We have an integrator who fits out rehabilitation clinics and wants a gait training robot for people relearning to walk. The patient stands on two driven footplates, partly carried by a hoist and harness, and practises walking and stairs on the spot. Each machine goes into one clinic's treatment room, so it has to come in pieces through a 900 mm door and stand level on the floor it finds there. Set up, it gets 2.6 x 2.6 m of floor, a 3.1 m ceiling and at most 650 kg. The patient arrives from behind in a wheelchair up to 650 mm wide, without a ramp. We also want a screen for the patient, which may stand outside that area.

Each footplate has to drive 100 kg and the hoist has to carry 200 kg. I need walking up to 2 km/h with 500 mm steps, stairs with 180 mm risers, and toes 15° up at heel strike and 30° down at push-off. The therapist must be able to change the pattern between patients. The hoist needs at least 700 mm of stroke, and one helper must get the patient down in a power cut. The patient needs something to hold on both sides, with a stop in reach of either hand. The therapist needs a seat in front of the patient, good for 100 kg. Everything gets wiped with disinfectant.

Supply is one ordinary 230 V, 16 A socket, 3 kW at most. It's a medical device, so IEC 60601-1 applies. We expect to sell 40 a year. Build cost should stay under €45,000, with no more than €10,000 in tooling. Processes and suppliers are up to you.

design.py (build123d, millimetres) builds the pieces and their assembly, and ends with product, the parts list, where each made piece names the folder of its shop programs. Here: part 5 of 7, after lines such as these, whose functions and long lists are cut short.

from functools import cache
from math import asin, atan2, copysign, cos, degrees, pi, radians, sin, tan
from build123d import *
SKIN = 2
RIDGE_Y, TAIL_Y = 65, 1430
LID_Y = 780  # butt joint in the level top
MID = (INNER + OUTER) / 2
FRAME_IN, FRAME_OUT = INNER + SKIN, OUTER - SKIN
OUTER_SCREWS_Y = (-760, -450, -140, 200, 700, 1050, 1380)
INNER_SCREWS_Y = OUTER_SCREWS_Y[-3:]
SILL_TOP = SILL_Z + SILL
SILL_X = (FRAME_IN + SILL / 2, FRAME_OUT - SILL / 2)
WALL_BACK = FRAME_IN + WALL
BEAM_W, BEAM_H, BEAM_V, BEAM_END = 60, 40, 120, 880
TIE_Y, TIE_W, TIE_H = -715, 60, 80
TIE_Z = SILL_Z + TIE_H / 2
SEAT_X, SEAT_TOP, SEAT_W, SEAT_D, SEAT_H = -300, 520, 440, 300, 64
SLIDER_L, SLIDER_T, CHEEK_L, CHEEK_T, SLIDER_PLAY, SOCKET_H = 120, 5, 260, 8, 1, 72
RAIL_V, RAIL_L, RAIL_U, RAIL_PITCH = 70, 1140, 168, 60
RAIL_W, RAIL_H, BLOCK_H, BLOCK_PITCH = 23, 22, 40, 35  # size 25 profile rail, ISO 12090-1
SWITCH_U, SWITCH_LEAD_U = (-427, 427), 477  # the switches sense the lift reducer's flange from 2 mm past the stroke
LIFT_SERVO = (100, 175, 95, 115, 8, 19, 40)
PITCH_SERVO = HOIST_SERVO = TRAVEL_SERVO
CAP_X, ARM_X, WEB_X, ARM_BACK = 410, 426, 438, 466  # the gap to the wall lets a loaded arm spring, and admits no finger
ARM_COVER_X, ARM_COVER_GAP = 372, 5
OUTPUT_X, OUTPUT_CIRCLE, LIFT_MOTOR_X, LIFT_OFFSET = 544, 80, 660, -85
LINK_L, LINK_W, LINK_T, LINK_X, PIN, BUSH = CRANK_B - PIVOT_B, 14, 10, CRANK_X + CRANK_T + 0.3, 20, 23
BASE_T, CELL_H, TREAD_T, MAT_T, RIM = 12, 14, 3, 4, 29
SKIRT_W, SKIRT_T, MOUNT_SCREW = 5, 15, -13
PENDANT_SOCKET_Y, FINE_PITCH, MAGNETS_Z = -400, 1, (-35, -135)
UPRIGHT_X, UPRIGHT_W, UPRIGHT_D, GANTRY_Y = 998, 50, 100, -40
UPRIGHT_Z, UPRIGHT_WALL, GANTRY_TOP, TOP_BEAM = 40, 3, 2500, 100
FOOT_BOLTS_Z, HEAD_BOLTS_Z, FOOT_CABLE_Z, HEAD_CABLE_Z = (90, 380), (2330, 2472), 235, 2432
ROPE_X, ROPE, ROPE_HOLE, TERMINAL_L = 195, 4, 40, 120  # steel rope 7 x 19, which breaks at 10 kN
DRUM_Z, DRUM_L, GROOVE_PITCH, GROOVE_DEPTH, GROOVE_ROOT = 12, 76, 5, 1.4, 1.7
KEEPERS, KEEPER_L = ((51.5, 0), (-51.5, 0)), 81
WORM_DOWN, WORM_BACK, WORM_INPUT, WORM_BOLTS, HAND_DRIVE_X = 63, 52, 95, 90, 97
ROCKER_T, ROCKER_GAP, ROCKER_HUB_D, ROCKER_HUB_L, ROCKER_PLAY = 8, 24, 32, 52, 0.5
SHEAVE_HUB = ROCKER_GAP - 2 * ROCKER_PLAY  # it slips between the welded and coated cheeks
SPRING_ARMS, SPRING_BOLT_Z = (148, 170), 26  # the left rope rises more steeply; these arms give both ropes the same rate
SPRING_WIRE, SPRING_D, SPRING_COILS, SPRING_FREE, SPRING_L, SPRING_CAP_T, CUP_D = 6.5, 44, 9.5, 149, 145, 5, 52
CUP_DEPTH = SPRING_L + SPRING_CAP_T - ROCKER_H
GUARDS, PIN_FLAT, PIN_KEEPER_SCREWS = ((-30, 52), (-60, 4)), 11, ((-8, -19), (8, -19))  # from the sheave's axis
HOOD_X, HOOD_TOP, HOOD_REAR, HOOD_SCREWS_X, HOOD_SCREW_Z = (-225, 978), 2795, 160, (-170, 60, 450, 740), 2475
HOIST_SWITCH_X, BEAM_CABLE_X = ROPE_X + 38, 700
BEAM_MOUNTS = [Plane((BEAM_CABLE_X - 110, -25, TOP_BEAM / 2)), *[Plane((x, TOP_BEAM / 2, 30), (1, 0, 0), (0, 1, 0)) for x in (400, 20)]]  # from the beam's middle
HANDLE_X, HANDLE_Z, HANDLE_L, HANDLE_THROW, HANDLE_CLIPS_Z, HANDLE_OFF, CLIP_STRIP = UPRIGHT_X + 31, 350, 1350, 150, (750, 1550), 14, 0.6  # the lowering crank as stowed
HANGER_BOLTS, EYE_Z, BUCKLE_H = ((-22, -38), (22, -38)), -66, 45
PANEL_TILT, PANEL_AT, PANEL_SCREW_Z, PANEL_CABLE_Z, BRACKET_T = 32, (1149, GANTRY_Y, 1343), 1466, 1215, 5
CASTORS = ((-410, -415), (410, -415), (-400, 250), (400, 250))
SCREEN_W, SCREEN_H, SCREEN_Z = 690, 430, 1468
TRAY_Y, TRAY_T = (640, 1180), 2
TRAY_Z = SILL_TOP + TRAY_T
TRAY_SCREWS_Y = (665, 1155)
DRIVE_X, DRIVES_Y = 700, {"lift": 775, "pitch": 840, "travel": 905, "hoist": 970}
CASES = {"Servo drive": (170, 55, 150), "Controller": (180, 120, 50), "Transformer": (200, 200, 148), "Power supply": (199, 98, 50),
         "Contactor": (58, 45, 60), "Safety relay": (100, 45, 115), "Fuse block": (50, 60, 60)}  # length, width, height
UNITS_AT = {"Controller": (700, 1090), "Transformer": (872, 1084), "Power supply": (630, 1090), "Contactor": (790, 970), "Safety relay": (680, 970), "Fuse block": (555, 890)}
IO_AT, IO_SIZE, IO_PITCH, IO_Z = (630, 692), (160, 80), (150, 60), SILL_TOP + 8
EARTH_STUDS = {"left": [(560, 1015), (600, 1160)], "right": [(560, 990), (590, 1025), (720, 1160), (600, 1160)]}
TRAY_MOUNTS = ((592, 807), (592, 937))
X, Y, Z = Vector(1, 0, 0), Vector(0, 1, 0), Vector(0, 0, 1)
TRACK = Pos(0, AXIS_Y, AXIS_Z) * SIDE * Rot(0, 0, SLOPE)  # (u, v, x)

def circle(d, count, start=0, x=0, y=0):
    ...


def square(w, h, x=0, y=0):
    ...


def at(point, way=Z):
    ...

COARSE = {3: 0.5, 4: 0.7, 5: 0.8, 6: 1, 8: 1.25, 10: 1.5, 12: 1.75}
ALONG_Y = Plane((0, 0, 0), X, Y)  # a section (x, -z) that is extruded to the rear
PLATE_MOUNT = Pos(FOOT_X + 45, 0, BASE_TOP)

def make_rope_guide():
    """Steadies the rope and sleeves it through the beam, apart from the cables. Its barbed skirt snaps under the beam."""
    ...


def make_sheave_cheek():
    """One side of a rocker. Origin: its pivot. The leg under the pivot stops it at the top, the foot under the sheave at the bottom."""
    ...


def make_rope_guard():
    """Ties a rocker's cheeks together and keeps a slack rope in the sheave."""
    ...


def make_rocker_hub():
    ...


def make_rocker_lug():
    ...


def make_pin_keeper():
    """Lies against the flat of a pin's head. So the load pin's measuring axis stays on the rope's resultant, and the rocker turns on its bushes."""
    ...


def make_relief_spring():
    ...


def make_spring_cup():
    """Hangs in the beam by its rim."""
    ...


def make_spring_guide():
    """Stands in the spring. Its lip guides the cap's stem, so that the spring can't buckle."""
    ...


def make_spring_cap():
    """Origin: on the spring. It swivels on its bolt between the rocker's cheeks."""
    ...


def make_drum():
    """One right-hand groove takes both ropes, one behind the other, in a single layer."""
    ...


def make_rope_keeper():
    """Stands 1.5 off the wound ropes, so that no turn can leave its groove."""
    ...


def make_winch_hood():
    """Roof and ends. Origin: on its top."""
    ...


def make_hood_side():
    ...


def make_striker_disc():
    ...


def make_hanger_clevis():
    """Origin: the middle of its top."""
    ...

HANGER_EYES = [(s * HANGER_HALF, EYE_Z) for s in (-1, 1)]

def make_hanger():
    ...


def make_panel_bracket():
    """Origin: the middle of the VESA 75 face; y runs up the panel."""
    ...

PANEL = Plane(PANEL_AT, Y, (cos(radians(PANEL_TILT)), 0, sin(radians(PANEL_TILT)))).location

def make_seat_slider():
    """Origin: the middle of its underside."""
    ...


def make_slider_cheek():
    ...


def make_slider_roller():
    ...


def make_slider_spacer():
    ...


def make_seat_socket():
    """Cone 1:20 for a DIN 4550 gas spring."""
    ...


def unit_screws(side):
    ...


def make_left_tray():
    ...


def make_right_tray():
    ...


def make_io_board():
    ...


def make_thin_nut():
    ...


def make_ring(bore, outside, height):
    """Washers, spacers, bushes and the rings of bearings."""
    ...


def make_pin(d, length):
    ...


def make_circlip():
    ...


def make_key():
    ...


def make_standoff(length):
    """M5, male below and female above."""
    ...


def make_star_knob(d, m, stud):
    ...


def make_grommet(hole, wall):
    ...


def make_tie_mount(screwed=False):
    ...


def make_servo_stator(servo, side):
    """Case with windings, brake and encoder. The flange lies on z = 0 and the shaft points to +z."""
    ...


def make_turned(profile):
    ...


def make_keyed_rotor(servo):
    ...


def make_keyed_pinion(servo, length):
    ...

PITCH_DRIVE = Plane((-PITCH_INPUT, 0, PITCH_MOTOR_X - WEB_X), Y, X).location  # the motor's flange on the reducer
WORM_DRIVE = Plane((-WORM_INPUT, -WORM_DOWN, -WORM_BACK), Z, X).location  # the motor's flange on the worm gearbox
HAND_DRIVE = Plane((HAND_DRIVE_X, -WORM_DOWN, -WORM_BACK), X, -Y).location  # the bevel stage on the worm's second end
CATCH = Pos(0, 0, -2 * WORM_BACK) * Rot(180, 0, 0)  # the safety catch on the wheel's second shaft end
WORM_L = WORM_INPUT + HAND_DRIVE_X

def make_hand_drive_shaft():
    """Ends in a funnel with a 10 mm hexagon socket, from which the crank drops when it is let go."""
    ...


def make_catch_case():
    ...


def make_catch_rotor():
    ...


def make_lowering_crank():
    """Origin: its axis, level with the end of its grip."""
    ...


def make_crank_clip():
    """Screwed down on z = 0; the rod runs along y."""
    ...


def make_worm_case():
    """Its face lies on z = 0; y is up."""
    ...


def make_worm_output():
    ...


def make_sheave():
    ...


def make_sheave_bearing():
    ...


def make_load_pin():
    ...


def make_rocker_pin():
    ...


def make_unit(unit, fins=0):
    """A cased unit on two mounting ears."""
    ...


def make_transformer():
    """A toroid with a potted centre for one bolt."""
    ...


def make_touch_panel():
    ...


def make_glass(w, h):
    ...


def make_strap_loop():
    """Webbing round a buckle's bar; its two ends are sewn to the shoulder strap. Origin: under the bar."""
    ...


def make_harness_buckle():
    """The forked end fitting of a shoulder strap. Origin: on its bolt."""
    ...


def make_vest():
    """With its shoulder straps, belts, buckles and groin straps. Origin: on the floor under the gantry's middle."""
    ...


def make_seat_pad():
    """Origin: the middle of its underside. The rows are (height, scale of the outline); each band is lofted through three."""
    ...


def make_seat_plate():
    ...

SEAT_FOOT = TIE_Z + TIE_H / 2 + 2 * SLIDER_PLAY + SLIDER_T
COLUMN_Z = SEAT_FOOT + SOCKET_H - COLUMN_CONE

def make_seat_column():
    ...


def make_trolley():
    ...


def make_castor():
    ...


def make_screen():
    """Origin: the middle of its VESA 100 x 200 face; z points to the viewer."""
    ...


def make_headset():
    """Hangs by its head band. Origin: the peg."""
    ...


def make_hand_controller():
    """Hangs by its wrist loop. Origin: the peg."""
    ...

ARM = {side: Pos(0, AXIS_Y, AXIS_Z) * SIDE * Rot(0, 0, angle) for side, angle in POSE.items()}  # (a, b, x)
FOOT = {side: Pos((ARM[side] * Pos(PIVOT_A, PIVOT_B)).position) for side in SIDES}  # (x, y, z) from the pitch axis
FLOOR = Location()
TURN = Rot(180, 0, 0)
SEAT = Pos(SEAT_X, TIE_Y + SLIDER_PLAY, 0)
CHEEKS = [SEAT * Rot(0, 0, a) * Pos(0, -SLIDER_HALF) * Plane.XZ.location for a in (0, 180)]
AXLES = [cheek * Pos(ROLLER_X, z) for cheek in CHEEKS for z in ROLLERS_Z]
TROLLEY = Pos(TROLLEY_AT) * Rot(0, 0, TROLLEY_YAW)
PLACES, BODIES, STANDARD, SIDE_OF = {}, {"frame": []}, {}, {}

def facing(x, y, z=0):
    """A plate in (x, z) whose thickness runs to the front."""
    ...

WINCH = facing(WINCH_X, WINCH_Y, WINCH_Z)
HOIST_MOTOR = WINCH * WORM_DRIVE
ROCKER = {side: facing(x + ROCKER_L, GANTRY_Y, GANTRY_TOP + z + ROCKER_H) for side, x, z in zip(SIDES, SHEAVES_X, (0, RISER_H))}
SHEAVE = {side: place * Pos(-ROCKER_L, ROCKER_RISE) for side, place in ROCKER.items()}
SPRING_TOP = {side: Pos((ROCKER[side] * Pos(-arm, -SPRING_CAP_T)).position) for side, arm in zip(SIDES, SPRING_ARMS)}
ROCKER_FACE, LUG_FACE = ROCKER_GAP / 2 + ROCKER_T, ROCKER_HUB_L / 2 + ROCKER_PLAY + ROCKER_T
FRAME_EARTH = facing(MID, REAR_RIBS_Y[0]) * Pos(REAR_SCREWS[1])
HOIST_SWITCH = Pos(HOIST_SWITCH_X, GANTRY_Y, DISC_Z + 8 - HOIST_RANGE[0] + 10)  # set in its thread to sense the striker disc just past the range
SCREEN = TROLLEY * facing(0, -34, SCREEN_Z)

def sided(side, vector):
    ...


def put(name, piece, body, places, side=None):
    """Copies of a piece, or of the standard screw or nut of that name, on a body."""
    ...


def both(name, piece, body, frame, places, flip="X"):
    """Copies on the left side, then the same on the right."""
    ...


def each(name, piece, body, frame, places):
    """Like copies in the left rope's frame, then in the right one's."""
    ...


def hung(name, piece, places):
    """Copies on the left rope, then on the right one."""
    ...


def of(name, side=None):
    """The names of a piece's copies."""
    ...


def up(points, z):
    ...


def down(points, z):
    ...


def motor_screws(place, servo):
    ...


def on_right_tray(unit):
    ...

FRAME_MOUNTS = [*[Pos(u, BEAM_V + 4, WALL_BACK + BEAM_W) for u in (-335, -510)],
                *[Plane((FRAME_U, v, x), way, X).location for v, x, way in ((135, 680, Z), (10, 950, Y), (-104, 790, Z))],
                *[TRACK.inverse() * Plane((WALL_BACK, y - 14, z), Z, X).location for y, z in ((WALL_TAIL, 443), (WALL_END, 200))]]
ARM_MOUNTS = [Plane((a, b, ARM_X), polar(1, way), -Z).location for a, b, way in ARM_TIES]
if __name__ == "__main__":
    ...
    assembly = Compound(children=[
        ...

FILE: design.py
        *each("Rocker lug", make_rocker_lug(), "frame", ROCKER, [Pos(0, 0, y) for y in (LUG_FACE - ROCKER_T, -LUG_FACE)]),  # Rocker lug
        *each("Rocker pin", make_rocker_pin(), "frame", ROCKER, [Rot(0, 180, 0)]),  # Rocker pin
        *each("Rocker pin keeper", make_pin_keeper(), "frame", ROCKER, [Pos(0, 0, LUG_FACE)]),  # Rocker pin keeper
        *each("Rocker keeper screw", "ISO7380 M5x10", "frame", ROCKER, up(PIN_KEEPER_SCREWS, LUG_FACE + 4)),  # Rocker keeper screw
        *each("Rocker circlip", make_circlip(), "frame", ROCKER, [TURN * Pos(0, 0, LUG_FACE + 0.55)]),  # Rocker circlip
        *each("Rocker hub", make_rocker_hub(), "rocker", ROCKER, [Pos(0, 0, -ROCKER_HUB_L / 2)]),  # Rocker hub
        *each("Rocker bush", make_ring(PIN + 0.04, BUSH, LINK_T), "rocker", ROCKER, [turn * Pos(0, 0, ROCKER_HUB_L / 2 - LINK_T) for turn in (FLOOR, TURN)]),  # Rocker bush
        *each("Sheave cheek", make_sheave_cheek(), "rocker", ROCKER, [Pos(0, 0, y) for y in (ROCKER_GAP / 2, -ROCKER_FACE)]),  # Sheave cheek
        *each("Rope guard", make_rope_guard(), "rocker", SHEAVE, up(GUARDS, -ROCKER_FACE)),  # Rope guard
        *each("Spring cup", make_spring_cup(), "frame", SPRING_TOP, [Pos(0, 0, CUP_DEPTH - SPRING_L)]),  # Spring cup
        *each("Spring guide", make_spring_guide(), "frame", SPRING_TOP, [Pos(0, 0, -SPRING_L)]),  # Spring guide
        *each("Relief spring", make_relief_spring(), "spring cap", SPRING_TOP, [Pos(0, 0, -SPRING_L)]),  # Relief spring
        *each("Spring cap", make_spring_cap(), "spring cap", SPRING_TOP, [FLOOR]),  # Spring cap
        *each("Spring bolt", "ISO4762 M8x55", "rocker", SPRING_TOP, [at((0, -ROCKER_FACE, SPRING_CAP_T + SPRING_BOLT_Z), -Y)]),  # Spring bolt
        *each("Spring nut", "ISO7040 M8", "rocker", SPRING_TOP, [at((0, ROCKER_FACE, SPRING_CAP_T + SPRING_BOLT_Z), Y)]),  # Spring nut
        *put("Left sheave", make_sheave(), "sheave", [SHEAVE["left"]], "left"),  # Left sheave
        *put("Right sheave", make_sheave(), "sheave", [SHEAVE["right"]], "right"),  # Right sheave
        *each("Sheave bearing", make_sheave_bearing(), "rocker", SHEAVE, [FLOOR]),  # Sheave bearing
        *each("Load pin", make_load_pin(), "rocker", SHEAVE, [FLOOR]),  # Load pin
        *each("Load pin circlip", make_circlip(), "rocker", SHEAVE, [Pos(0, 0, ROCKER_FACE + 0.15)]),  # Load pin circlip
        *each("Load pin keeper", make_pin_keeper(), "rocker", SHEAVE, [Pos(0, 0, -ROCKER_FACE - 4)]),  # Load pin keeper
        *each("Pin keeper screw", "ISO7380 M5x10", "rocker", SHEAVE, down(PIN_KEEPER_SCREWS, -ROCKER_FACE - 4)),  # Pin keeper screw
        *put("Worm gearbox case", make_worm_case(), "frame", [WINCH]),  # Worm gearbox case
        *put("Worm gearbox output", make_worm_output(), "drum", [WINCH]),  # Worm gearbox output
        *put("Worm gearbox input", make_keyed_pinion(HOIST_SERVO, WORM_L), "hoist rotor", [HOIST_MOTOR]),  # Worm gearbox input
        *put("Hand drive shaft", make_hand_drive_shaft(), "hand drive", [WINCH * HAND_DRIVE]),  # Hand drive shaft
        *put("Safety catch case", make_catch_case(), "frame", [WINCH * CATCH]),  # Safety catch case
        *put("Safety catch rotor", make_catch_rotor(), "drum", [WINCH * CATCH]),  # Safety catch rotor
        *put("Safety catch screw", "ISO4762 M8x25", "frame", [WINCH * CATCH * p for p in up(square(WORM_BOLTS, WORM_BOLTS), 8)]),  # Safety catch screw
        *put("Worm gearbox screw", "ISO4762 M8x25", "frame", [WINCH * p for p in up(square(WORM_BOLTS, WORM_BOLTS), 10)]),  # Worm gearbox screw
        *put("Hoist motor stator", make_servo_stator(HOIST_SERVO, True), "frame", [HOIST_MOTOR]),  # Hoist motor stator
        *put("Hoist motor rotor", make_keyed_rotor(HOIST_SERVO), "hoist rotor", [HOIST_MOTOR]),  # Hoist motor rotor
        *put("Hoist motor screw", "ISO4762 M6x20", "frame", motor_screws(HOIST_MOTOR, HOIST_SERVO)),  # Hoist motor screw
        *put("Drum", make_drum(), "drum", [WINCH * Pos(0, 0, DRUM_Z)]),  # Drum
        *put("Drum key", make_key(), "drum", [WINCH * Pos(0, 0, 50)]),  # Drum key
        *put("Drum washer", make_ring(8.4, 32, 5), "drum", [WINCH * Pos(0, 0, DRUM_Z + DRUM_L)]),  # Drum washer
        *put("Drum screw", "ISO4762 M8x20", "drum", [WINCH * Pos(0, 0, DRUM_Z + DRUM_L + 5)]),  # Drum screw
        *put("Rope keeper", make_rope_keeper(), "frame", [WINCH * p for p in up(KEEPERS, 10)]),  # Rope keeper
        *put("Rope keeper screw", "ISO4762 M8x90", "frame", [WINCH * p for p in up(KEEPERS, 10 + KEEPER_L)]),  # Rope keeper screw
        *put("Lowering crank", make_lowering_crank(), "frame", [Pos(HANDLE_X, GANTRY_Y + UPRIGHT_D / 2 + HANDLE_OFF, HANDLE_Z)]),  # Lowering crank
        *put("Crank clip", make_crank_clip(), "frame", [Pos(HANDLE_X, GANTRY_Y + UPRIGHT_D / 2, z) * ALONG_Y.location for z in HANDLE_CLIPS_Z]),  # Crank clip
        *put("Crank clip screw", "ISO7380 M5x8", "frame", [at((HANDLE_X, GANTRY_Y + UPRIGHT_D / 2 + CLIP_STRIP, z), Y) for z in HANDLE_CLIPS_Z]),  # Crank clip screw
        *put("Rope guide", make_rope_guide(), "frame", [Pos(s * ROPE_X, GANTRY_Y, GANTRY_TOP) for s in (1, -1)]),  # Rope guide
        *put("Hoist limit switch", make_turned([(0, 0), (5.2, 0), (5.2, 6), (6, 6), (6, 44), (5, 44), (5, 50), (0, 50)]), "frame", [HOIST_SWITCH]),  # Hoist limit switch
        *put("Hoist switch nut", make_thin_nut(), "frame", [at((HOIST_SWITCH_X, GANTRY_Y, GANTRY_TOP - TOP_BEAM), -Z)]),  # Hoist switch nut
        *put("Winch hood", make_winch_hood(), "frame", [Pos(0, 0, HOOD_TOP)]),  # Winch hood
        *put("Hood side", make_hood_side(), "frame", [facing(0, y, HOOD_TOP) for y in (GANTRY_Y - TOP_BEAM / 2, HOOD_REAR + SKIN)]),  # Hood side
        *put("Hood pillar", make_standoff(HOOD_REAR - GANTRY_Y - TOP_BEAM / 2), "frame", [at((x, GANTRY_Y + TOP_BEAM / 2, HOOD_SCREW_Z), Y) for x in HOOD_SCREWS_X]),  # Hood pillar
        *put("Hood screw", "ISO7380 M5x10", "frame", [at((x, y, HOOD_SCREW_Z), way) for y, way in ((GANTRY_Y - TOP_BEAM / 2 - SKIN, -Y), (HOOD_REAR + SKIN, Y)) for x in HOOD_SCREWS_X]),  # Hood screw
        *hung("Rope terminal", make_turned([(0, -26), (6, -26), (6, 0), (12, 0), (12, TERMINAL_L - 15), (5, TERMINAL_L), (0, TERMINAL_L)]), [Pos(0, 0, 8)]),  # Rope terminal
        *hung("Striker disc", make_striker_disc(), [FLOOR]),  # Striker disc
        *hung("Hanger clevis", make_hanger_clevis(), [FLOOR]),  # Hanger clevis
        *hung("Hanger", make_hanger(), [facing(0, 0)]),  # Hanger
        *hung("Hanger bolt", "ISO4762 M8x40", [at((x, -14, z), -Y) for x, z in (*HANGER_BOLTS, *HANGER_EYES)]),  # Hanger bolt
        *hung("Hanger nut", "ISO7040 M8", [at((x, 14, z), Y) for x, z in (*HANGER_BOLTS, *HANGER_EYES)]),  # Hanger nut
        *hung("Harness buckle", make_harness_buckle(), [Pos(x, 0, z) for x, z in HANGER_EYES]),  # Harness buckle
        *hung("Strap loop", make_strap_loop(), [Pos(x, 0, z - BUCKLE_H) for x, z in HANGER_EYES]),  # Strap loop
        *put("Vest", make_vest(), "frame", [Pos(0, GANTRY_Y)]),  # Vest
        *put("Panel bracket", make_panel_bracket(), "frame", [PANEL]),  # Panel bracket
        *put("Panel bracket screw", "ISO7380 M6x12", "frame", [at((UPRIGHT_X + UPRIGHT_W + BRACKET_T, GANTRY_Y + y, PANEL_SCREW_Z), X) for y in (-30, 0, 30)]),  # Panel bracket screw
        *put("Touch panel", make_touch_panel(), "frame", [PANEL]),  # Touch panel
        *put("Touch panel glass", make_glass(296, 172), "frame", [PANEL * Pos(0, 0, 41)]),  # Touch panel glass
        *put("Touch panel screw", "ISO7380 M4x12", "frame", [PANEL * p for p in down(square(75, 75), -BRACKET_T)]),  # Touch panel screw
        *put("Panel grommet", make_grommet(20, UPRIGHT_WALL), "frame", [at((UPRIGHT_X + UPRIGHT_W, GANTRY_Y, PANEL_CABLE_Z), X)]),  # Panel grommet
        *put("Seat slider", make_seat_slider(), "seat", [SEAT * Pos(0, 0, SEAT_FOOT - SLIDER_T)]),  # Seat slider
        *put("Seat socket", make_seat_socket(), "seat", [SEAT * Pos(0, 0, SEAT_FOOT)]),  # Seat socket
        *put("Slider cheek", make_slider_cheek(), "seat", CHEEKS),  # Slider cheek
        *put("Slider bolt", "ISO4762 M8x80", "seat", [place * Pos(0, 0, CHEEK_T) for place in AXLES]),  # Slider bolt
        *put("Slider spacer", make_slider_spacer(), "seat", [place * TURN for place in AXLES]),  # Slider spacer
        *[copy for k, place in enumerate(AXLES) for copy in put("Slider roller", make_slider_roller(), f"seat roller {k + 1}", [place * TURN * Pos(0, 0, 0.5)])],  # Slider roller
        *put("Seat knob", make_star_knob(50, 8, 20), "seat", [at((SEAT_X, TIE_Y + TIE_W / 2 + 20, TIE_Z), Y)]),  # Seat knob
        *both("Seat stop screw", "ISO4762 M6x10", "frame", FLOOR, [at((-SEAT_X + CHEEK_L / 2 + 5, TIE_Y + TIE_W / 2, TIE_Z), Y)]),  # Seat stop screw
        *put("Seat column", make_seat_column(), "seat", [SEAT * Pos(0, 0, COLUMN_Z)]),  # Seat column
        *put("Seat plate", make_seat_plate(), "seat", [SEAT * Pos(0, 0, SEAT_TOP - SEAT_H)]),  # Seat plate
        *put("Seat pad", make_seat_pad(), "seat", [SEAT * Pos(0, 0, SEAT_TOP - SEAT_H)]),  # Seat pad
        *put("Seat screw", "ISO4762 M6x16", "seat", [SEAT * p for p in down(square(120, 120), SEAT_TOP - SEAT_H - 3)]),  # Seat screw
        *put("Left tray", make_left_tray(), "frame", [Pos(MID, 0, SILL_TOP)], "left"),  # Left tray
        *put("Right tray", make_right_tray(), "frame", [Pos(-MID, 0, SILL_TOP)], "right"),  # Right tray
        *both("Tray screw", "ISO7380 M5x10", "frame", FLOOR, [Pos(x, y, TRAY_Z) for x in SILL_X for y in TRAY_SCREWS_Y]),  # Tray screw
        *both("Servo drive", make_unit("Servo drive", 11), "frame", FLOOR, [Pos(DRIVE_X, DRIVES_Y[axis], TRAY_Z) for axis in ("lift", "pitch", "travel")], "Y"),  # Servo drive
        *put("Servo drive", make_unit("Servo drive", 11), "frame", [Pos(DRIVE_X, DRIVES_Y["hoist"], TRAY_Z)], "left"),  # Servo drive
        *put("Controller", make_unit("Controller", 11), "frame", [Pos(*UNITS_AT["Controller"], TRAY_Z)]),  # Controller
        *put("Transformer", make_transformer(), "frame", [on_right_tray("Transformer")]),  # Transformer
        *put("Transformer bolt", "ISO4762 M8x160", "frame", [on_right_tray("Transformer") * Pos(0, 0, -TRAY_T) * TURN], "right"),  # Transformer bolt
        *put("Transformer nut", "ISO7040 M8", "frame", [on_right_tray("Transformer") * Pos(0, 0, CASES["Transformer"][2])], "right"),  # Transformer nut
        *put("Power supply", make_unit("Power supply", 13), "frame", [on_right_tray("Power supply")]),  # Power supply
        *put("Contactor", make_unit("Contactor"), "frame", [on_right_tray("Contactor")]),  # Contactor
        *put("Safety relay", make_unit("Safety relay"), "frame", [on_right_tray("Safety relay")]),  # Safety relay
        *both("Fuse block", make_unit("Fuse block"), "frame", FLOOR, [Pos(*UNITS_AT["Fuse block"], TRAY_Z)], "Y"),  # Fuse block
        *put("Unit screw", "ISO7380 M4x8", "frame", up(unit_screws("left"), TRAY_Z + 2), "left"),  # Unit screw
        *put("Unit screw", "ISO7380 M4x8", "frame", [Pos(-x, y, TRAY_Z + 2) for x, y in unit_screws("right")], "right"),  # Unit screw
        *both("Board standoff", make_ring(3, 4.2, 8), "frame", FLOOR, up(square(*IO_PITCH, *IO_AT), SILL_TOP)),  # Board standoff
        *both("IO board", make_io_board(), "frame", FLOOR, [Pos(*IO_AT, IO_Z)]),  # IO board
        *both("Board screw", "ISO4762 M3x8", "frame", FLOOR, up(square(*IO_PITCH, *IO_AT), IO_Z + 1.6)),  # Board screw
        *put("Earth stud", make_pin(5, 16), "frame", up(EARTH_STUDS["left"], SILL_TOP), "left"),  # Earth stud
        *put("Earth stud", make_pin(5, 16), "frame", [Pos(-x, y, SILL_TOP) for x, y in EARTH_STUDS["right"]], "right"),  # Earth stud
        *put("Earth nut", "ISO4032 M5", "frame", [PLACES[stud] * Pos(0, 0, TRAY_T + 0.8) for stud in of("Earth stud", "left")], "left"),  # Earth nut
        *put("Earth nut", "ISO4032 M5", "frame", [PLACES[stud] * Pos(0, 0, TRAY_T + 0.8) for stud in of("Earth stud", "right")], "right"),  # Earth nut
        *put("Earth nut", "ISO4032 M5", "frame", [PLACES["Panel earth stud-1"] * Pos(0, 0, SKIN + 0.8)]),  # Earth nut
        *both("Frame earth washer", make_ring(5.3, 10, 0.6), "frame", FRAME_EARTH, [FLOOR]),  # Frame earth washer
        *both("Frame earth screw", "ISO4762 M5x8", "frame", FRAME_EARTH, [Pos(0, 0, 1.4)]),  # Frame earth screw
        *both("Frame tie mount", make_tie_mount(), "frame", TRACK, FRAME_MOUNTS),  # Frame tie mount
        *both("Tray tie mount", make_tie_mount(), "frame", FLOOR, [Pos(x, y, TRAY_Z) * Rot(0, 0, 90) for x, y in TRAY_MOUNTS]),  # Tray tie mount
        *both("Arm tie mount", make_tie_mount(True), "arm", ARM, ARM_MOUNTS, "Y"),  # Arm tie mount
        *both("Arm mount screw", "ISO7380 M4x10", "arm", ARM, [place * Pos(MOUNT_SCREW, 0, 1.5) for place in ARM_MOUNTS]),  # Arm mount screw
        *both("Plate tie mount", make_tie_mount(True), "plate", FOOT, [PLATE_MOUNT], "Y"),  # Plate tie mount
        *both("Plate mount screw", "ISO7380 M4x10", "plate", FOOT, [PLATE_MOUNT * Pos(MOUNT_SCREW, 0, 1.5)]),  # Plate mount screw
        *put("Beam bushing", make_grommet(40, 3), "frame", [Pos(BEAM_CABLE_X, GANTRY_Y, GANTRY_TOP)]),  # Beam bushing
        *put("Beam tie mount", make_tie_mount(True), "frame", [PLACES["Top beam-1"] * mount.location for mount in BEAM_MOUNTS]),  # Beam tie mount
        *put("Beam mount screw", "ISO7380 M4x8", "frame", [PLACES[mount] * Pos(MOUNT_SCREW, 0, 1.5) for mount in of("Beam tie mount")]),  # Beam mount screw
        *put("Upright bushing", make_grommet(40, UPRIGHT_WALL), "frame", [at((UPRIGHT_X, GANTRY_Y, z), -X) for z in (FOOT_CABLE_Z, HEAD_CABLE_Z)], "left"),  # Upright bushing
        *put("Stanchion bushing", make_grommet(50, 3), "frame", [at((FRAME_OUT - UPRIGHT_W, GANTRY_Y, FOOT_CABLE_Z), -X)], "left"),  # Stanchion bushing
        *both("Lead bushing", make_grommet(16, 3), "frame", TRACK, [Pos(SWITCH_LEAD_U, BEAM_V, WALL_BACK + BEAM_W)]),  # Lead bushing

        *put("Screen trolley", make_trolley(), "frame", [TROLLEY]),  # Screen trolley
        *put("Trolley castor", make_castor(), "frame", [TROLLEY * Pos(p) for p in CASTORS]),  # Trolley castor
        *put("Screen", make_screen(), "frame", [SCREEN]),  # Screen
        *put("Screen glass", make_glass(SCREEN_W - 22, SCREEN_H - 30), "frame", [SCREEN * Pos(0, 4, 45)]),  # Screen glass
        *put("Screen screw", "ISO4762 M6x25", "frame", [SCREEN * p for p in down(square(100, 200), -14)]),  # Screen screw
        *put("Headset", make_headset(), "frame", [TROLLEY * Pos(45, -100, 1100)]),  # Headset
        *put("Hand controller", make_hand_controller(), "frame", [TROLLEY * Pos(-52, -45, 1100)]),  # Hand controller
    ])

    WHITE, GREY, DARK, BLACK = "#f4f4f7 paint", "#2a2b2e paint", "#232932 paint", "#17181b paint"
    STEEL, SHEET, PLATE = "mild steel S235", "aluminium 5052-H32", "aluminium 6061-T6"

    def made(material, finish, *names, folder=None):
        return {name: {"folder": folder or name.lower().replace(" ", "_"), "material": material, "finish": finish} for name in names}

    def bought(name, material, finish, grams, threads=(), **more):
        return {"bought": name, "material": material, "finish": finish, "grams": grams, **({"threads": threads} if threads else {}), **more}

    def threads(m, points, z0, z1, male=False, place=FLOOR, pitch=None):
        return [{"male": male, "d": m, "pitch": pitch or COARSE[m], "from": (place * Pos(x, y, z0)).position, "to": (place * Pos(x, y, z1)).position} for x, y in points]

    def stud(m, z0, z1, pitch=None):
        return threads(m, [(0, 0)], z0, z1, True, pitch=pitch)

    def servo_pieces(axis, rating, grams):
        name = f"AC servo motor 230 V {rating}, multiturn absolute encoder, one-cable M17 socket"
        return {f"{axis} motor stator": bought(name, "aluminium", BLACK, 0.75 * grams), f"{axis} motor rotor": bought(name, "steel", "steel", 0.25 * grams)}

    def standoff(length):
        return bought(f"hexagon standoff M5 x {length:g}, male and female", "steel", "zinc steel", 0.65 * length, stud(5, 0, -8) + threads(5, [(0, 0)], length, length - 12))

    RAIL = f"profile rail 25, {RAIL_L} long, with two sealed standard carriage blocks, 26.5 kN"
    GEARHEAD = "planetary gearbox size 90, 4:1, 90 N m, with input shaft"
    CYCLOID = "hollow cycloidal reducer size 42, 120:1, 412 N m rated, 1029 N m peak, with angular contact main bearings for 1660 N m, lip seal and keyed hollow input"
    HYPOID = "flat right-angle reducer size 25, hypoid and cycloidal stages, 100:1, 245 N m rated, 612 N m peak, 15 kN radial, with square output shaft and keyed hollow input"
    WORM = "worm gearbox size 63, 60:1, 130 N m rated, 260 N m peak, self-locking, with double output shaft 25, keyed hollow input and 1:1 bevel hand drive"
    ARRESTER = "centrifugal safety catch for winding shafts, keyed bore 25, trips at 70 rpm, holds 400 N m"
    ROLLERS = "sealed full-complement cylindrical roller bearing NNF 5005, 25 x 47 x 30, 53 kN static"
    SERVO = "1 kW, 3.18 N m, 3000 rpm, 5000 rpm at most, with spring brake 3.2 N m"
    CHAIN = "energy chain 66 x 30, radius 100, 765 long"
    PULLEY = f"rope sheave 100 for 4 mm rope, with sealed ball bearing, hub {SHEAVE_HUB:g} wide"
    STOP = "emergency stop button 22 mm, 40 mm head, twist release, 2 NC, short body, 24 V 2 A"
    TOUCH = "touch panel 13.3 inch, 24 V 15 W, CAN with 120 ohm terminator, VESA 75"
    MONITOR = "screen 32 inch, 230 V 45 W, with wireless receiver and its own mains cord"
    CART = "twin-pole screen trolley with four braked castors"
    PENDANT = "hand pendant 24 V for up, down, start and reset, with coiled cord"
    HARNESS = "patient harness for 200 kg: padded vest, groin straps, and shoulder straps with forked buckles"
    CIRCLIP = bought("shaft circlip DIN 471 20 x 1.2, groove 19 x 1.3", "spring steel", "blackened steel", 1.3)
    KEY = bought("parallel key DIN 6885 A 8 x 7 x 56", "steel C45", "steel", 24)
    KNOB = bought("star knob 50, M8x20 stud, DIN 6336", "PA6", "black plastic", 40, stud(8, 0, -20))
    pieces = {
        **STANDARD,
        **{name: {**STANDARD[name], "finish": WHITE} for name in ("Arm cover screw", "Inner panel screw", "Outer panel screw")},
        **{name: {**STANDARD[name], "finish": "stainless steel"} for name in ("End plate screw", "Cuff screw", "Calf strap screw", "Knee head screw", "Tread screw", "Strap screw", "Heel stop screw")},
        **{name: {**STANDARD[name], "finish": "blackened steel"} for name in ("Foot lock nut", "Hanger nut", "Idler screw")},
        **made(STEEL, DARK, "Sill", "Foot sleeve", "Sill sleeve", "Upright sleeve", "Cross member", "Left track wall", "Right track wall", "Track beam", "Nose bulkhead", "Gantry bulkhead", "Track bulkhead",
               "Rear bulkhead", "Chain trough", "Inner cable ladder", "Outer cable ladder", "Stanchion", "Gantry pad", "Post seat", "Floor tie", "Tie plug", "Left handrail", "Right handrail", "Rear handrail", "Rail joint",
               "Rail plug", "Rail pad", "Grab bar", "Grab bar plug", "Rail end plate", "Left upright", "Right upright", "Top beam", "Beam end plate", "Winch plate", "Sheave cheek",
               "Panel bracket", "Seat slider", "Slider cheek", "Seat socket", "Strut tube", "Strut foot", "Knob boss", "Chain shelf", "Buffer plate", "Drive spacer",
               "Rocker riser", "Rocker lug", "Rocker hub", "Rope guard", "Spring cup"),
        **made(STEEL, "zinc steel", "Buffer striker"),
        **made(STEEL, "zinc steel", "Load pin keeper", "Rocker pin keeper", folder="pin_keeper"),
        **made("spring steel", "blackened steel", "Relief spring"),
        **made(STEEL, DARK, "Lower clamp bar", "Upper clamp bar", folder="clamp_bar"),
        **made(STEEL, WHITE, "Front post", "Rear post", "Post flange", "Post plug"),
        **made(STEEL, BLACK, "Striker disc"),
        **made("structural steel S355", BLACK, "Hanger"),
        **made("structural steel S355", "zinc steel", "Pitch link"),
        **made("galvanised steel DX51D", "zinc steel", "Left tray", "Right tray"),
        **made(SHEET, WHITE, "Left front cover", "Right front cover", "Left middle cover", "Right middle cover", "Left rear cover", "Right rear cover",
               "Inner panel", "Front outer panel", "Rear outer panel", "Left arm cover", "Right arm cover"),
        **made(SHEET, GREY, "Nose panel", "Left rear panel", "Right rear panel"),
        **made(SHEET, DARK, "Band strip", "Winch hood", "Hood side"),
        **made(SHEET, BLACK, "Left link cover", "Right link cover", "Tread", "Heel stop", "Cuff shell"),
        **made(PLATE, "aluminium", "Carriage", "Clamp back", "Clamp comb", "Idler", "Nip guard", "Gear plate", "Motor plate", "Drive pillar", "Drum", "Rope keeper", "Cover rib"),
        **made(PLATE, BLACK, "Left arm", "Right arm", "Root cap", "Cross tube", "Base plate", "Knee head", "Cuff saddle",
               "Strut fork", "Button pod", "Hanger clevis"),
        **made("alloy steel 42CrMo4", "blackened steel", "Lift shaft", "Pitch shaft"),
        **made("alloy steel 42CrMo4", "blackened steel", "Upper crank", "Lower crank", folder="crank"),
        **made(PLATE, "black anodised", "Cuff bar"),
        **made("steel C45", "blackened steel", "Idler stud", "Shaft spacer", "Plate hub", "Spring cap"),
        **made(STEEL, "blackened steel", "Bearing spacer", "Slider spacer"),
        **made("stainless steel 304", "stainless steel", "Strut rod"),
        **made("rubber EPDM", "black rubber", "Front collar", "Rear collar", "Tread mat"),
        **made("acetal (POM)", "black plastic", "Rope guide", "Spring guide", "Slider roller", "Tie liner"),
        **made("foam", "black rubber", "Cuff pad", "Tread skirt"),
        **made("FR4", "green plastic", "IO board", "Amplifier board"),
        **{name: {"bought": "CLINCH M5"} for name in ("Rim nut", "Cuff nut", "Lip nut")},
        **{f"Idler bearing {ring} ring": {"bought": "BEARING 6004"} for ring in ("inner", "outer")},
        **{f"Pitch bearing {ring} ring": {"bought": "BEARING 6005"} for ring in ("inner", "outer")},
        **{f"Crank bearing {ring} ring": bought(ROLLERS, "bearing steel", "ground steel", grams) for ring, grams in (("inner", 80), ("outer", 150))},
        **{name: bought("wrapped PTFE-lined bush 20 x 23 x 10, ISO 3547", "bronze", "bronze", 8) for name in ("Link bush", "Rocker bush")},
        **{name: bought("cellular polyurethane buffer 50 x 63, M8 stud, 150 J in 42 mm", "rubber", "black rubber", 110, stud(8, 0, -10)) for name in ("Front buffer", "Rear buffer")},
        **{name: bought("slotted fixing ring M22 x 1.5", "PA6", "grey plastic", 3, threads(22, [(0, 0)], 0, 6, pitch=1.5)) for name in ("Emergency stop nut", "Reset button nut")},
        **{f"{place} circlip": CIRCLIP for place in ("Idler", "Load pin", "Rocker", "Upper crank", "Lower crank")},
        **{name: bought("shaft end washer 8.4 x 36 x 4", "steel C45", "blackened steel", 30) for name in ("Upper crank washer", "Lower crank washer")},
        **{name: bought("shaft end washer 8.4 x 32 x 5", "steel C45", "blackened steel", 29) for name in ("Hub washer", "Drum washer")},
        "Gear plate washer": {"bought": "ISO7089 M8"},
        "Friction washer": {"bought": "NYLON M8"},
        "Disc spring stack": bought("four disc springs DIN 2093 A 16 x 8.2 x 0.9 in series, pressed from 5 to 4 mm, 1000 N", "spring steel", "blackened steel", 4),
        "Bar end washer": bought("large washer ISO 7093 M8, 8.4 x 24 x 2", "steel", "blackened steel", 6),
        "Frame earth washer": bought("serrated lock washer DIN 6798 A 5.3", "spring steel", "zinc steel", 0.3),
        "Rocker pin": bought("pivot pin 20 x 74 with flatted head and circlip groove, hardened and ground", "steel", "ground steel", 205),
        "Lowering crank": bought("long hand crank, 1350, throw 150, with 10 mm ball-end hexagon", "steel", "#c0281e paint", 650),
        "Crank clip": bought("spring clip for 12 mm rod, screw fixing", "spring steel", "blackened steel", 3, flexible=True),
        "Seat switch": bought("flush inductive switch M12 x 1, 30 long, 24 V, PNP NO, 4 mm range, with lead", "brass", "zinc steel", 22, stud(12, 0, 26, FINE_PITCH)),
        "Reset button": bought("flush push button 22 mm, 1 NO, 24 V 2 A", "PA6", "#2456b8 plastic", 25, stud(22, -0.5, -13, 1.5)),
        "Hub key": KEY, "Drum key": KEY, "Strut knob": KNOB, "Seat knob": KNOB,
        "Panel stud": {"bought": "STUD M5x20", "finish": WHITE}, "Nose stud": {"bought": "STUD M5x16", "finish": GREY},
        "Limit switch": bought("inductive limit switch 24 V, PNP NC, 8 mm range, with lead", "PBT", "#d9a400 plastic", 45),
        "Hoist limit switch": bought("inductive limit switch M12 x 1, 24 V, PNP NC, 8 mm range, with lead", "brass", "zinc steel", 30, stud(12, 6, 44, FINE_PITCH)),
        "Hoist switch nut": bought("lock nut M12 x 1, 17 across flats, 4 thick", "brass", "zinc steel", 4, threads(12, [(0, 0)], 0, 4, pitch=FINE_PITCH)),
        "Cover pillar": standoff(ARM_X - ARM_COVER_X - SKIN),
        "Hood pillar": standoff(HOOD_REAR - GANTRY_Y - TOP_BEAM / 2),
        "Amplifier spacer": bought("spacer sleeve 3.2 x 6 x 3", "brass", "brass", 0.5),
        "Board standoff": {"bought": "STANDOFF M3x8"},
        "Earth stud": {"bought": "STUD M5x16"}, "Panel earth stud": {"bought": "STUD M5x16", "finish": GREY},
        "Pendant magnet": {"bought": "MAGNET 25x5"},
        **{f"{place} tie mount": bought("self-adhesive cable tie mount 19 x 19", "PA6", "black plastic", 0.8) for place in ("Frame", "Tray")},
        **{f"{place} tie mount": bought("cable tie mount 26 x 14 for an M4 screw", "PA6", "black plastic", 0.8) for place in ("Arm", "Plate", "Beam")},
        "Stanchion bushing": bought("snap-in cable bushing 50", "PA6", "black plastic", 4),
        "Lead bushing": bought("snap-in cable bushing 16", "PA6", "black plastic", 1),
        **{f"{place} bushing": bought("snap-in cable bushing 40", "PA6", "black plastic", 3) for place in ("Beam", "Upright")},
        "Levelling foot": bought("levelling foot M12 x 80, base 50, 450 kg", "steel", "black plastic", 107, stud(12, 28, 108)),
        "Guide rail": bought(RAIL, "bearing steel", "ground steel", 3660),
        "Guide block": bought(RAIL, "bearing steel", "ground steel", 510, threads(6, square(BLOCK_PITCH, BLOCK_PITCH), BLOCK_H, BLOCK_H - 8)),
        "Brush strip": bought("self-adhesive strip brush, 36 high, 992 long", "PA6", "#1b2027 plastic", 80, flexible=True),
        "Long belt": bought("timing belt HTD 8M, 8 mm pitch, 30 wide, 2976 long, steel cords, open, its ends meeting in the clamp", "rubber", "black rubber", 520, flexible=True),
        "Short belt": bought("timing belt HTD 5M, 5 mm pitch, 25 wide, 500 long", "rubber", "black rubber", 45, flexible=True),
        "Drive pulley": bought("timing pulley HTD 8M, 32 teeth, 30 mm belt, with taper clamp bush, bore 20", "steel", "blackened steel", 1100),
        "Input pulley": bought("timing pulley HTD 5M, 60 teeth, 25 mm belt, with taper clamp bush, bore 16", "aluminium", "aluminium", 560),
        "Motor pulley": bought("timing pulley HTD 5M, 30 teeth, 25 mm belt, with clamp bush, bore 19", "aluminium", "aluminium", 120),
        "Gearhead case": bought(GEARHEAD, "steel", "#8a8f96 paint", 1900, threads(6, circle(76, 4, 45), 0, 14)),
        "Gearhead output": bought(GEARHEAD, "steel", "steel", 650),
        "Gearhead input": bought(GEARHEAD, "steel", "steel", 150),
        **servo_pieces("Travel", SERVO, 3900), **servo_pieces("Pitch", SERVO, 3900), **servo_pieces("Hoist", SERVO, 3900),
        **servo_pieces("Lift", "1.5 kW, 4.9 N m, 3000 rpm, with spring brake 8 N m", 6000),
        "Energy chain": bought(CHAIN, "PA6", "black plastic", 540, flexible=True),
        **{name: bought("end bracket with strain relief for energy chain 66 x 30", "PA6", "black plastic", 60) for name in ("Moving chain end", "Fixed chain end")},
        "Lift reducer case": bought(CYCLOID, "steel", "#8a8f96 paint", 7200, threads(8, circle(LIFT_SERVO[3], 4, 45, LIFT_OFFSET), LIFT_MOTOR_X - OUTPUT_X, LIFT_MOTOR_X - OUTPUT_X - 18)),
        "Lift reducer output": bought(CYCLOID, "steel", "steel", 2200, threads(8, circle(OUTPUT_CIRCLE, 8, 22.5), 0, 16)),
        "Lift reducer input": bought(CYCLOID, "steel", "steel", 370),
        "Pitch reducer case": bought(HYPOID, "aluminium", "#8a8f96 paint", 2400, threads(6, circle(PITCH_SERVO[3], 4, 45), 0, 12, place=PITCH_DRIVE)),
        "Pitch reducer output": bought(HYPOID, "steel", "steel", 1700, threads(8, [(0, 0)], 14, -4)),
        "Pitch reducer input": bought(HYPOID, "steel", "steel", 160),
        "Worm gearbox case": bought(WORM, "aluminium", "#8a8f96 paint", 3600,
                                    threads(8, square(WORM_BOLTS, WORM_BOLTS), 0, -18) + threads(8, square(WORM_BOLTS, WORM_BOLTS), 0, -20, place=CATCH)
                                    + threads(6, circle(HOIST_SERVO[3], 4, 45), 0, 13, place=WORM_DRIVE)),
        "Worm gearbox output": bought(WORM, "steel", "steel", 2600, threads(8, [(0, 0)], 87, 69)),
        "Worm gearbox input": bought(WORM, "steel", "steel", 450),
        "Hand drive shaft": bought(WORM, "steel", "steel", 230),
        "Safety catch case": bought(ARRESTER, "steel", "zinc steel", 1100),
        "Safety catch rotor": bought(ARRESTER, "steel", "steel", 500),
        "Load cell": bought("tension and compression load cell 32 x 14, 1 kN, 1000 ohm, M6, sealed, with lead", "stainless steel", "stainless steel", 60, threads(6, [(0, 0)], 0, CELL_H)),
        **{f"{place} strap ring": bought(f"padded ratchet {place.lower()} strap", "stainless steel", "stainless steel", 5) for place in ("Toe", "Instep")},
        "Toe strap": bought("padded ratchet toe strap", "TPU", "black rubber", 55, flexible=True),
        "Instep strap": bought("padded ratchet instep strap", "TPU", "black rubber", 85, flexible=True),
        "Calf strap": bought("hook-and-loop calf strap, 50 wide, with eyelets", "fabric", "black fabric", 25, flexible=True),
        "Clamping lever": bought("clamping lever M8 x 45", "zinc", "black plastic", 90, stud(8, 0, -45)),
        "Saddle knob": bought("star knob 25, M6x16 stud", "PA6", "black plastic", 10, stud(6, 0, -16)),
        "Fan": bought("axial fan 120 x 120 x 25, 24 V 4 W, 135 m3/h", "PBT", "black plastic", 160),
        "Mains inlet": bought("mains inlet IEC C20 250 V 16 A with two-pole switch, 16 A circuit breaker and medical filter", "PA6", "black plastic", 260),
        "Screw cap": bought("twin hole plug 14", "PA6", "black plastic", 3),
        "Handrail cap": bought("tube plug 50 x 40", "LDPE", "black plastic", 10),
        "Upright cap": bought("tube plug 100 x 50", "LDPE", "black plastic", 25),
        "Panel grommet": bought("snap-in cable bushing 20", "PA6", "black plastic", 1),
        "Emergency stop body": bought(STOP, "PA6", "black plastic", 25, stud(22, -0.5, -13, 1.5)),
        "Emergency stop button": bought(STOP, "PA6", "#d8281e plastic", 14),
        "Pendant": bought(PENDANT, "ABS", "white plastic", 130),
        "Pendant cord": bought(PENDANT, "TPU", "white plastic", 90, flexible=True),
        "Pendant socket": bought("push-pull panel socket, 5 poles, M12 x 1", "brass", "black plastic", 12, stud(12, 0, 6, FINE_PITCH)),
        "Left sheave": bought(PULLEY, "PA6", "black plastic", 290), "Right sheave": bought(PULLEY, "PA6", "black plastic", 290),
        "Sheave bearing": bought(PULLEY, "steel", "steel", 80),
        "Load pin": bought("load-measuring pin 20 x 40, 5 kN, 24 V, 0 to 10 V, M12 socket", "stainless steel", "stainless steel", 190),
        "Rope terminal": bought("swaged rope terminal M12 with sleeve, for 4 mm steel rope", "steel", BLACK, 300, stud(12, 0, -26)),
        "Harness buckle": bought(HARNESS, "aluminium", BLACK, 70),
        "Strap loop": bought(HARNESS, "fabric", "black fabric", 10),
        "Vest": bought(HARNESS, "fabric", "black fabric", 1500),
        "Touch panel": bought(TOUCH, "ABS", "black plastic", 1500, threads(4, square(75, 75), 0, 9)),
        "Touch panel glass": bought(TOUCH, "PC", "#cfe6f7 plastic", 100),
        "Seat column": bought("lockable chair gas spring DIN 4550, 50/28, stroke 140", "steel", DARK, 1000),
        "Seat plate": bought("stool seat plate 150 x 150 with release lever", "steel", BLACK, 750),
        "Seat pad": bought("upholstered stool seat 440 x 300, vinyl on foam and plywood", "plywood", "#6f88c0 plastic", 1700, threads(6, square(120, 120), 0, 16)),
        "Servo drive": bought("servo drive 230 V 1.5 kW, 8 A, 24 A peak, CANopen with switchable 120 ohm terminator, safe torque off, brake output, brake chopper with built-in 100 W resistor, twin-entry mains plug", "aluminium", "#4a4f57 plastic", 1300),
        "Controller": bought("real-time motion controller 24 V 12 W, two CAN ports with switchable 120 ohm terminators, analogue and digital inputs", "aluminium", "aluminium", 900),
        "Transformer": bought("medical isolating transformer 230 V / 230 V 3000 VA with thermal fuse and inrush limiter", "steel", BLACK, 21000),
        "Power supply": bought("enclosed power supply 230 V to 24 V 240 W, 10 A, fused", "aluminium", "aluminium", 850),
        "Contactor": bought("contactor 230 V 20 A with mirror contact, coil 24 V 3 W with suppressor", "PA6", "grey plastic", 230),
        "Safety relay": bought("safety relay 24 V 3 W, two dual-channel stop inputs, monitored reset and feedback loop, delayed outputs", "PA6", "#e6c000 plastic", 320),
        "Fuse block": bought("fused distribution block 24 V 10 A, four ways: 6.3 A, 4 A, 2 A and 1 A", "PA6", "grey plastic", 90),
        "Screen trolley": bought(CART, "steel", BLACK, 14000), "Trolley castor": bought(CART, "PA6", "black plastic", 200),
        "Screen": bought(MONITOR, "ABS", "black plastic", 4200, threads(6, square(100, 200), 0, 14)),
        "Screen glass": bought(MONITOR, "PC", "#dff0fb plastic", 400),
        "Headset": bought("cordless virtual reality headset", "ABS", "#e6e6e6 plastic", 560),
        "Hand controller": bought("cordless virtual reality hand grip", "ABS", "#e6e6e6 plastic", 140),
    }

    def joined(how, pairs, side=None):
        """Joins each copy of the first piece to its share of the second's copies."""
        out = []
        for first, second in pairs:
            a, b = of(first, side), of(second, side)
            count = max(len(a), len(b))
            out += [[a[k * len(a) // count], b[k * len(b) // count], how] for k in range(count)]
        return out

    def side_joins(side):
        sills, seats, flanges, plugs = (of(name, side) for name in ("Sill", "Post seat", "Post flange", "Post plug"))
        posts, rails = of("Front post", side) + of("Rear post", side), of("Handrail", side) + of("Rear handrail", side)
        return [
            *joined("weld", [("Foot sleeve", "Sill"), ("Cross member", "Sill"), ("Nose bulkhead", "Sill"), ("Gantry bulkhead", "Sill"), ("Track bulkhead", "Sill"),
                             ("Track wall", "Nose bulkhead"), ("Track wall", "Gantry bulkhead"), ("Track wall", "Track bulkhead"), ("Track beam", "Track wall"),
                             ("Track beam", "Nose bulkhead"), ("Track beam", "Gantry bulkhead"), ("Track beam", "Track bulkhead"), ("Chain trough", "Gantry bulkhead"),
                             ("Inner cable ladder", "Gantry bulkhead"), ("Inner cable ladder", "Track bulkhead"), ("Outer cable ladder", "Track bulkhead"),
                             ("Chain trough", "Track bulkhead"), ("Stanchion", "Gantry bulkhead"), ("Gantry pad", "Stanchion"), ("Handrail", "Rail joint"),
                             ("Rear handrail", "Rail joint"), ("Rail plug", "Handrail"), ("Grab bar", "Handrail"), ("Grab bar plug", "Grab bar"),
                             ("Knob boss", "Strut tube"), ("Strut foot", "Strut tube"), ("Upright sleeve", "Upright"), ("Buffer plate", "Track wall"),
                             ("Buffer plate", "Track beam"), ("Drive spacer", "Track wall"), ("Sheave cheek", "Rocker hub")], side),
            *[[cheek, guard, "weld"] for cheek in of("Sheave cheek", side) for guard in of("Rope guard", side)],
            *[[copy, "Top beam-1" if side == "left" else "Rocker riser-1", "weld"] for copy in of("Rocker lug", side) + of("Spring cup", side)],
            *[[sleeve, sills[0], "weld"] for sleeve in of("Sill sleeve", side)],
            *[[a, b, "weld"] for a, b in [*zip(posts, flanges), *zip(posts, plugs), *zip(of("Rail pad", side), rails), (*of("Track wall", side), sills[0]), (*of("Stanchion", side), sills[1]),
                                          (seats[0], *of("Track beam", side)), *[(rib, other) for rib in of("Rear bulkhead", side) for other in (*sills, seats[1])]]],
            *joined("press", [("Idler bearing outer ring", "Idler"), ("Pitch bearing outer ring", "Cross tube"), ("Link bush", "Pitch link"),
                              ("Crank bearing outer ring", "Cross tube"), ("Rocker bush", "Rocker hub"), ("Spring guide", "Spring cup"), ("Rim nut", "Tread"), ("Cuff nut", "Cuff shell"),
                              ("Handrail cap", "Rear handrail"), ("Upright cap", "Upright"), ("Tie liner", "Track wall"),
                              ("Upper crank", "Pitch reducer output"), ("Lower crank", "Pitch shaft"), ("Board standoff", "Tray"), ("Earth stud", "Tray"),
                              ("Lead bushing", "Track beam"), ("Panel stud", "Inner panel"), ("Nose stud", "Nose panel")], side),
            *[[nut, *of("Front cover" if y < RIDGE_Y else "Middle cover" if y < LID_Y else "Rear cover", side), "press"]
              for nut, y in zip(of("Lip nut", side), INNER_SCREWS_Y + OUTER_SCREWS_Y)],
            *[[cap, rail, "press"] for cap, rail in zip(of("Screw cap", side), rails)],
            *joined("clamp", [("Drive pulley", "Gearhead output"), ("Input pulley", "Gearhead input"), ("Motor pulley", "Travel motor rotor"), ("Arm", "Lift shaft")], side),
            *joined("glue", [("Brush strip", "Track wall"), ("Tread mat", "Tread"), ("Cuff pad", "Cuff shell"),
                             ("Band strip", "Front outer panel"), ("Front collar", "Front cover"), ("Rear collar", "Rear cover"),
                             ("Cover rib", "Middle cover"), ("Tread skirt", "Base plate"), ("Tray tie mount", "Tray")], side),
            *[[mount, host, "glue"] for mount, host in zip(of("Frame tie mount", side), of("Track beam", side) * 2 + of("Nose bulkhead", side) * 3 + of("Track wall", side) * 2)],
        ]

    # Screws on the carriages, arms, footplates and hoist, the rope terminals and the seat switch are set in medium thread lock.
    joins = [
        *side_joins("left"), *side_joins("right"),
        *joined("weld", [("Tie plug", "Floor tie"), ("Beam end plate", "Top beam"), ("Winch plate", "Top beam"), ("Rocker riser", "Top beam"), ("Seat socket", "Seat slider"),
                         ("Slider cheek", "Seat slider"), ("Hood side", "Winch hood")]),
        *joined("press", [("Seat column", "Seat socket"), ("Seat column", "Seat plate"), ("Panel grommet", "Left upright"), ("Beam bushing", "Top beam"),
                          ("Panel earth stud", "Right rear panel")]),
        *joined("press", [("Stanchion bushing", "Stanchion"), ("Upright bushing", "Upright")], "left"),
        *joined("snap", [("Idler circlip", "Idler stud"), ("Load pin circlip", "Load pin"), ("Energy chain", "Moving chain end"), ("Energy chain", "Fixed chain end"),
                         ("Rope guide", "Top beam"), ("Rocker circlip", "Rocker pin"), ("Upper crank circlip", "Upper crank"), ("Lower crank circlip", "Lower crank")]),
        *joined("clamp", [("Crank clip", "Lowering crank")]),
        *joined("glue", [("Pendant magnet", "Pendant"), ("Touch panel glass", "Touch panel")]),
        *joined("linked", [("Headset", "Screen trolley"), ("Hand controller", "Screen trolley")]),
        *joined("sew", [("Vest", "Strap loop")]),
        *[[magnet, "Front post-1", "magnet"] for magnet in of("Pendant magnet")],
    ]

    ALONG, ACROSS = Plane(TRACK).x_dir, Plane(TRACK).y_dir

    def point(side, frame, *local):
        return sided(side, ((frame[side] if isinstance(frame, dict) else frame) * Pos(*local)).position)

    def hinge(name, on, moves, where, axis=X, **more):
        return {"name": name, "type": "hinge", "on": on, "moves": moves, "at": where, "axis": axis, **more}
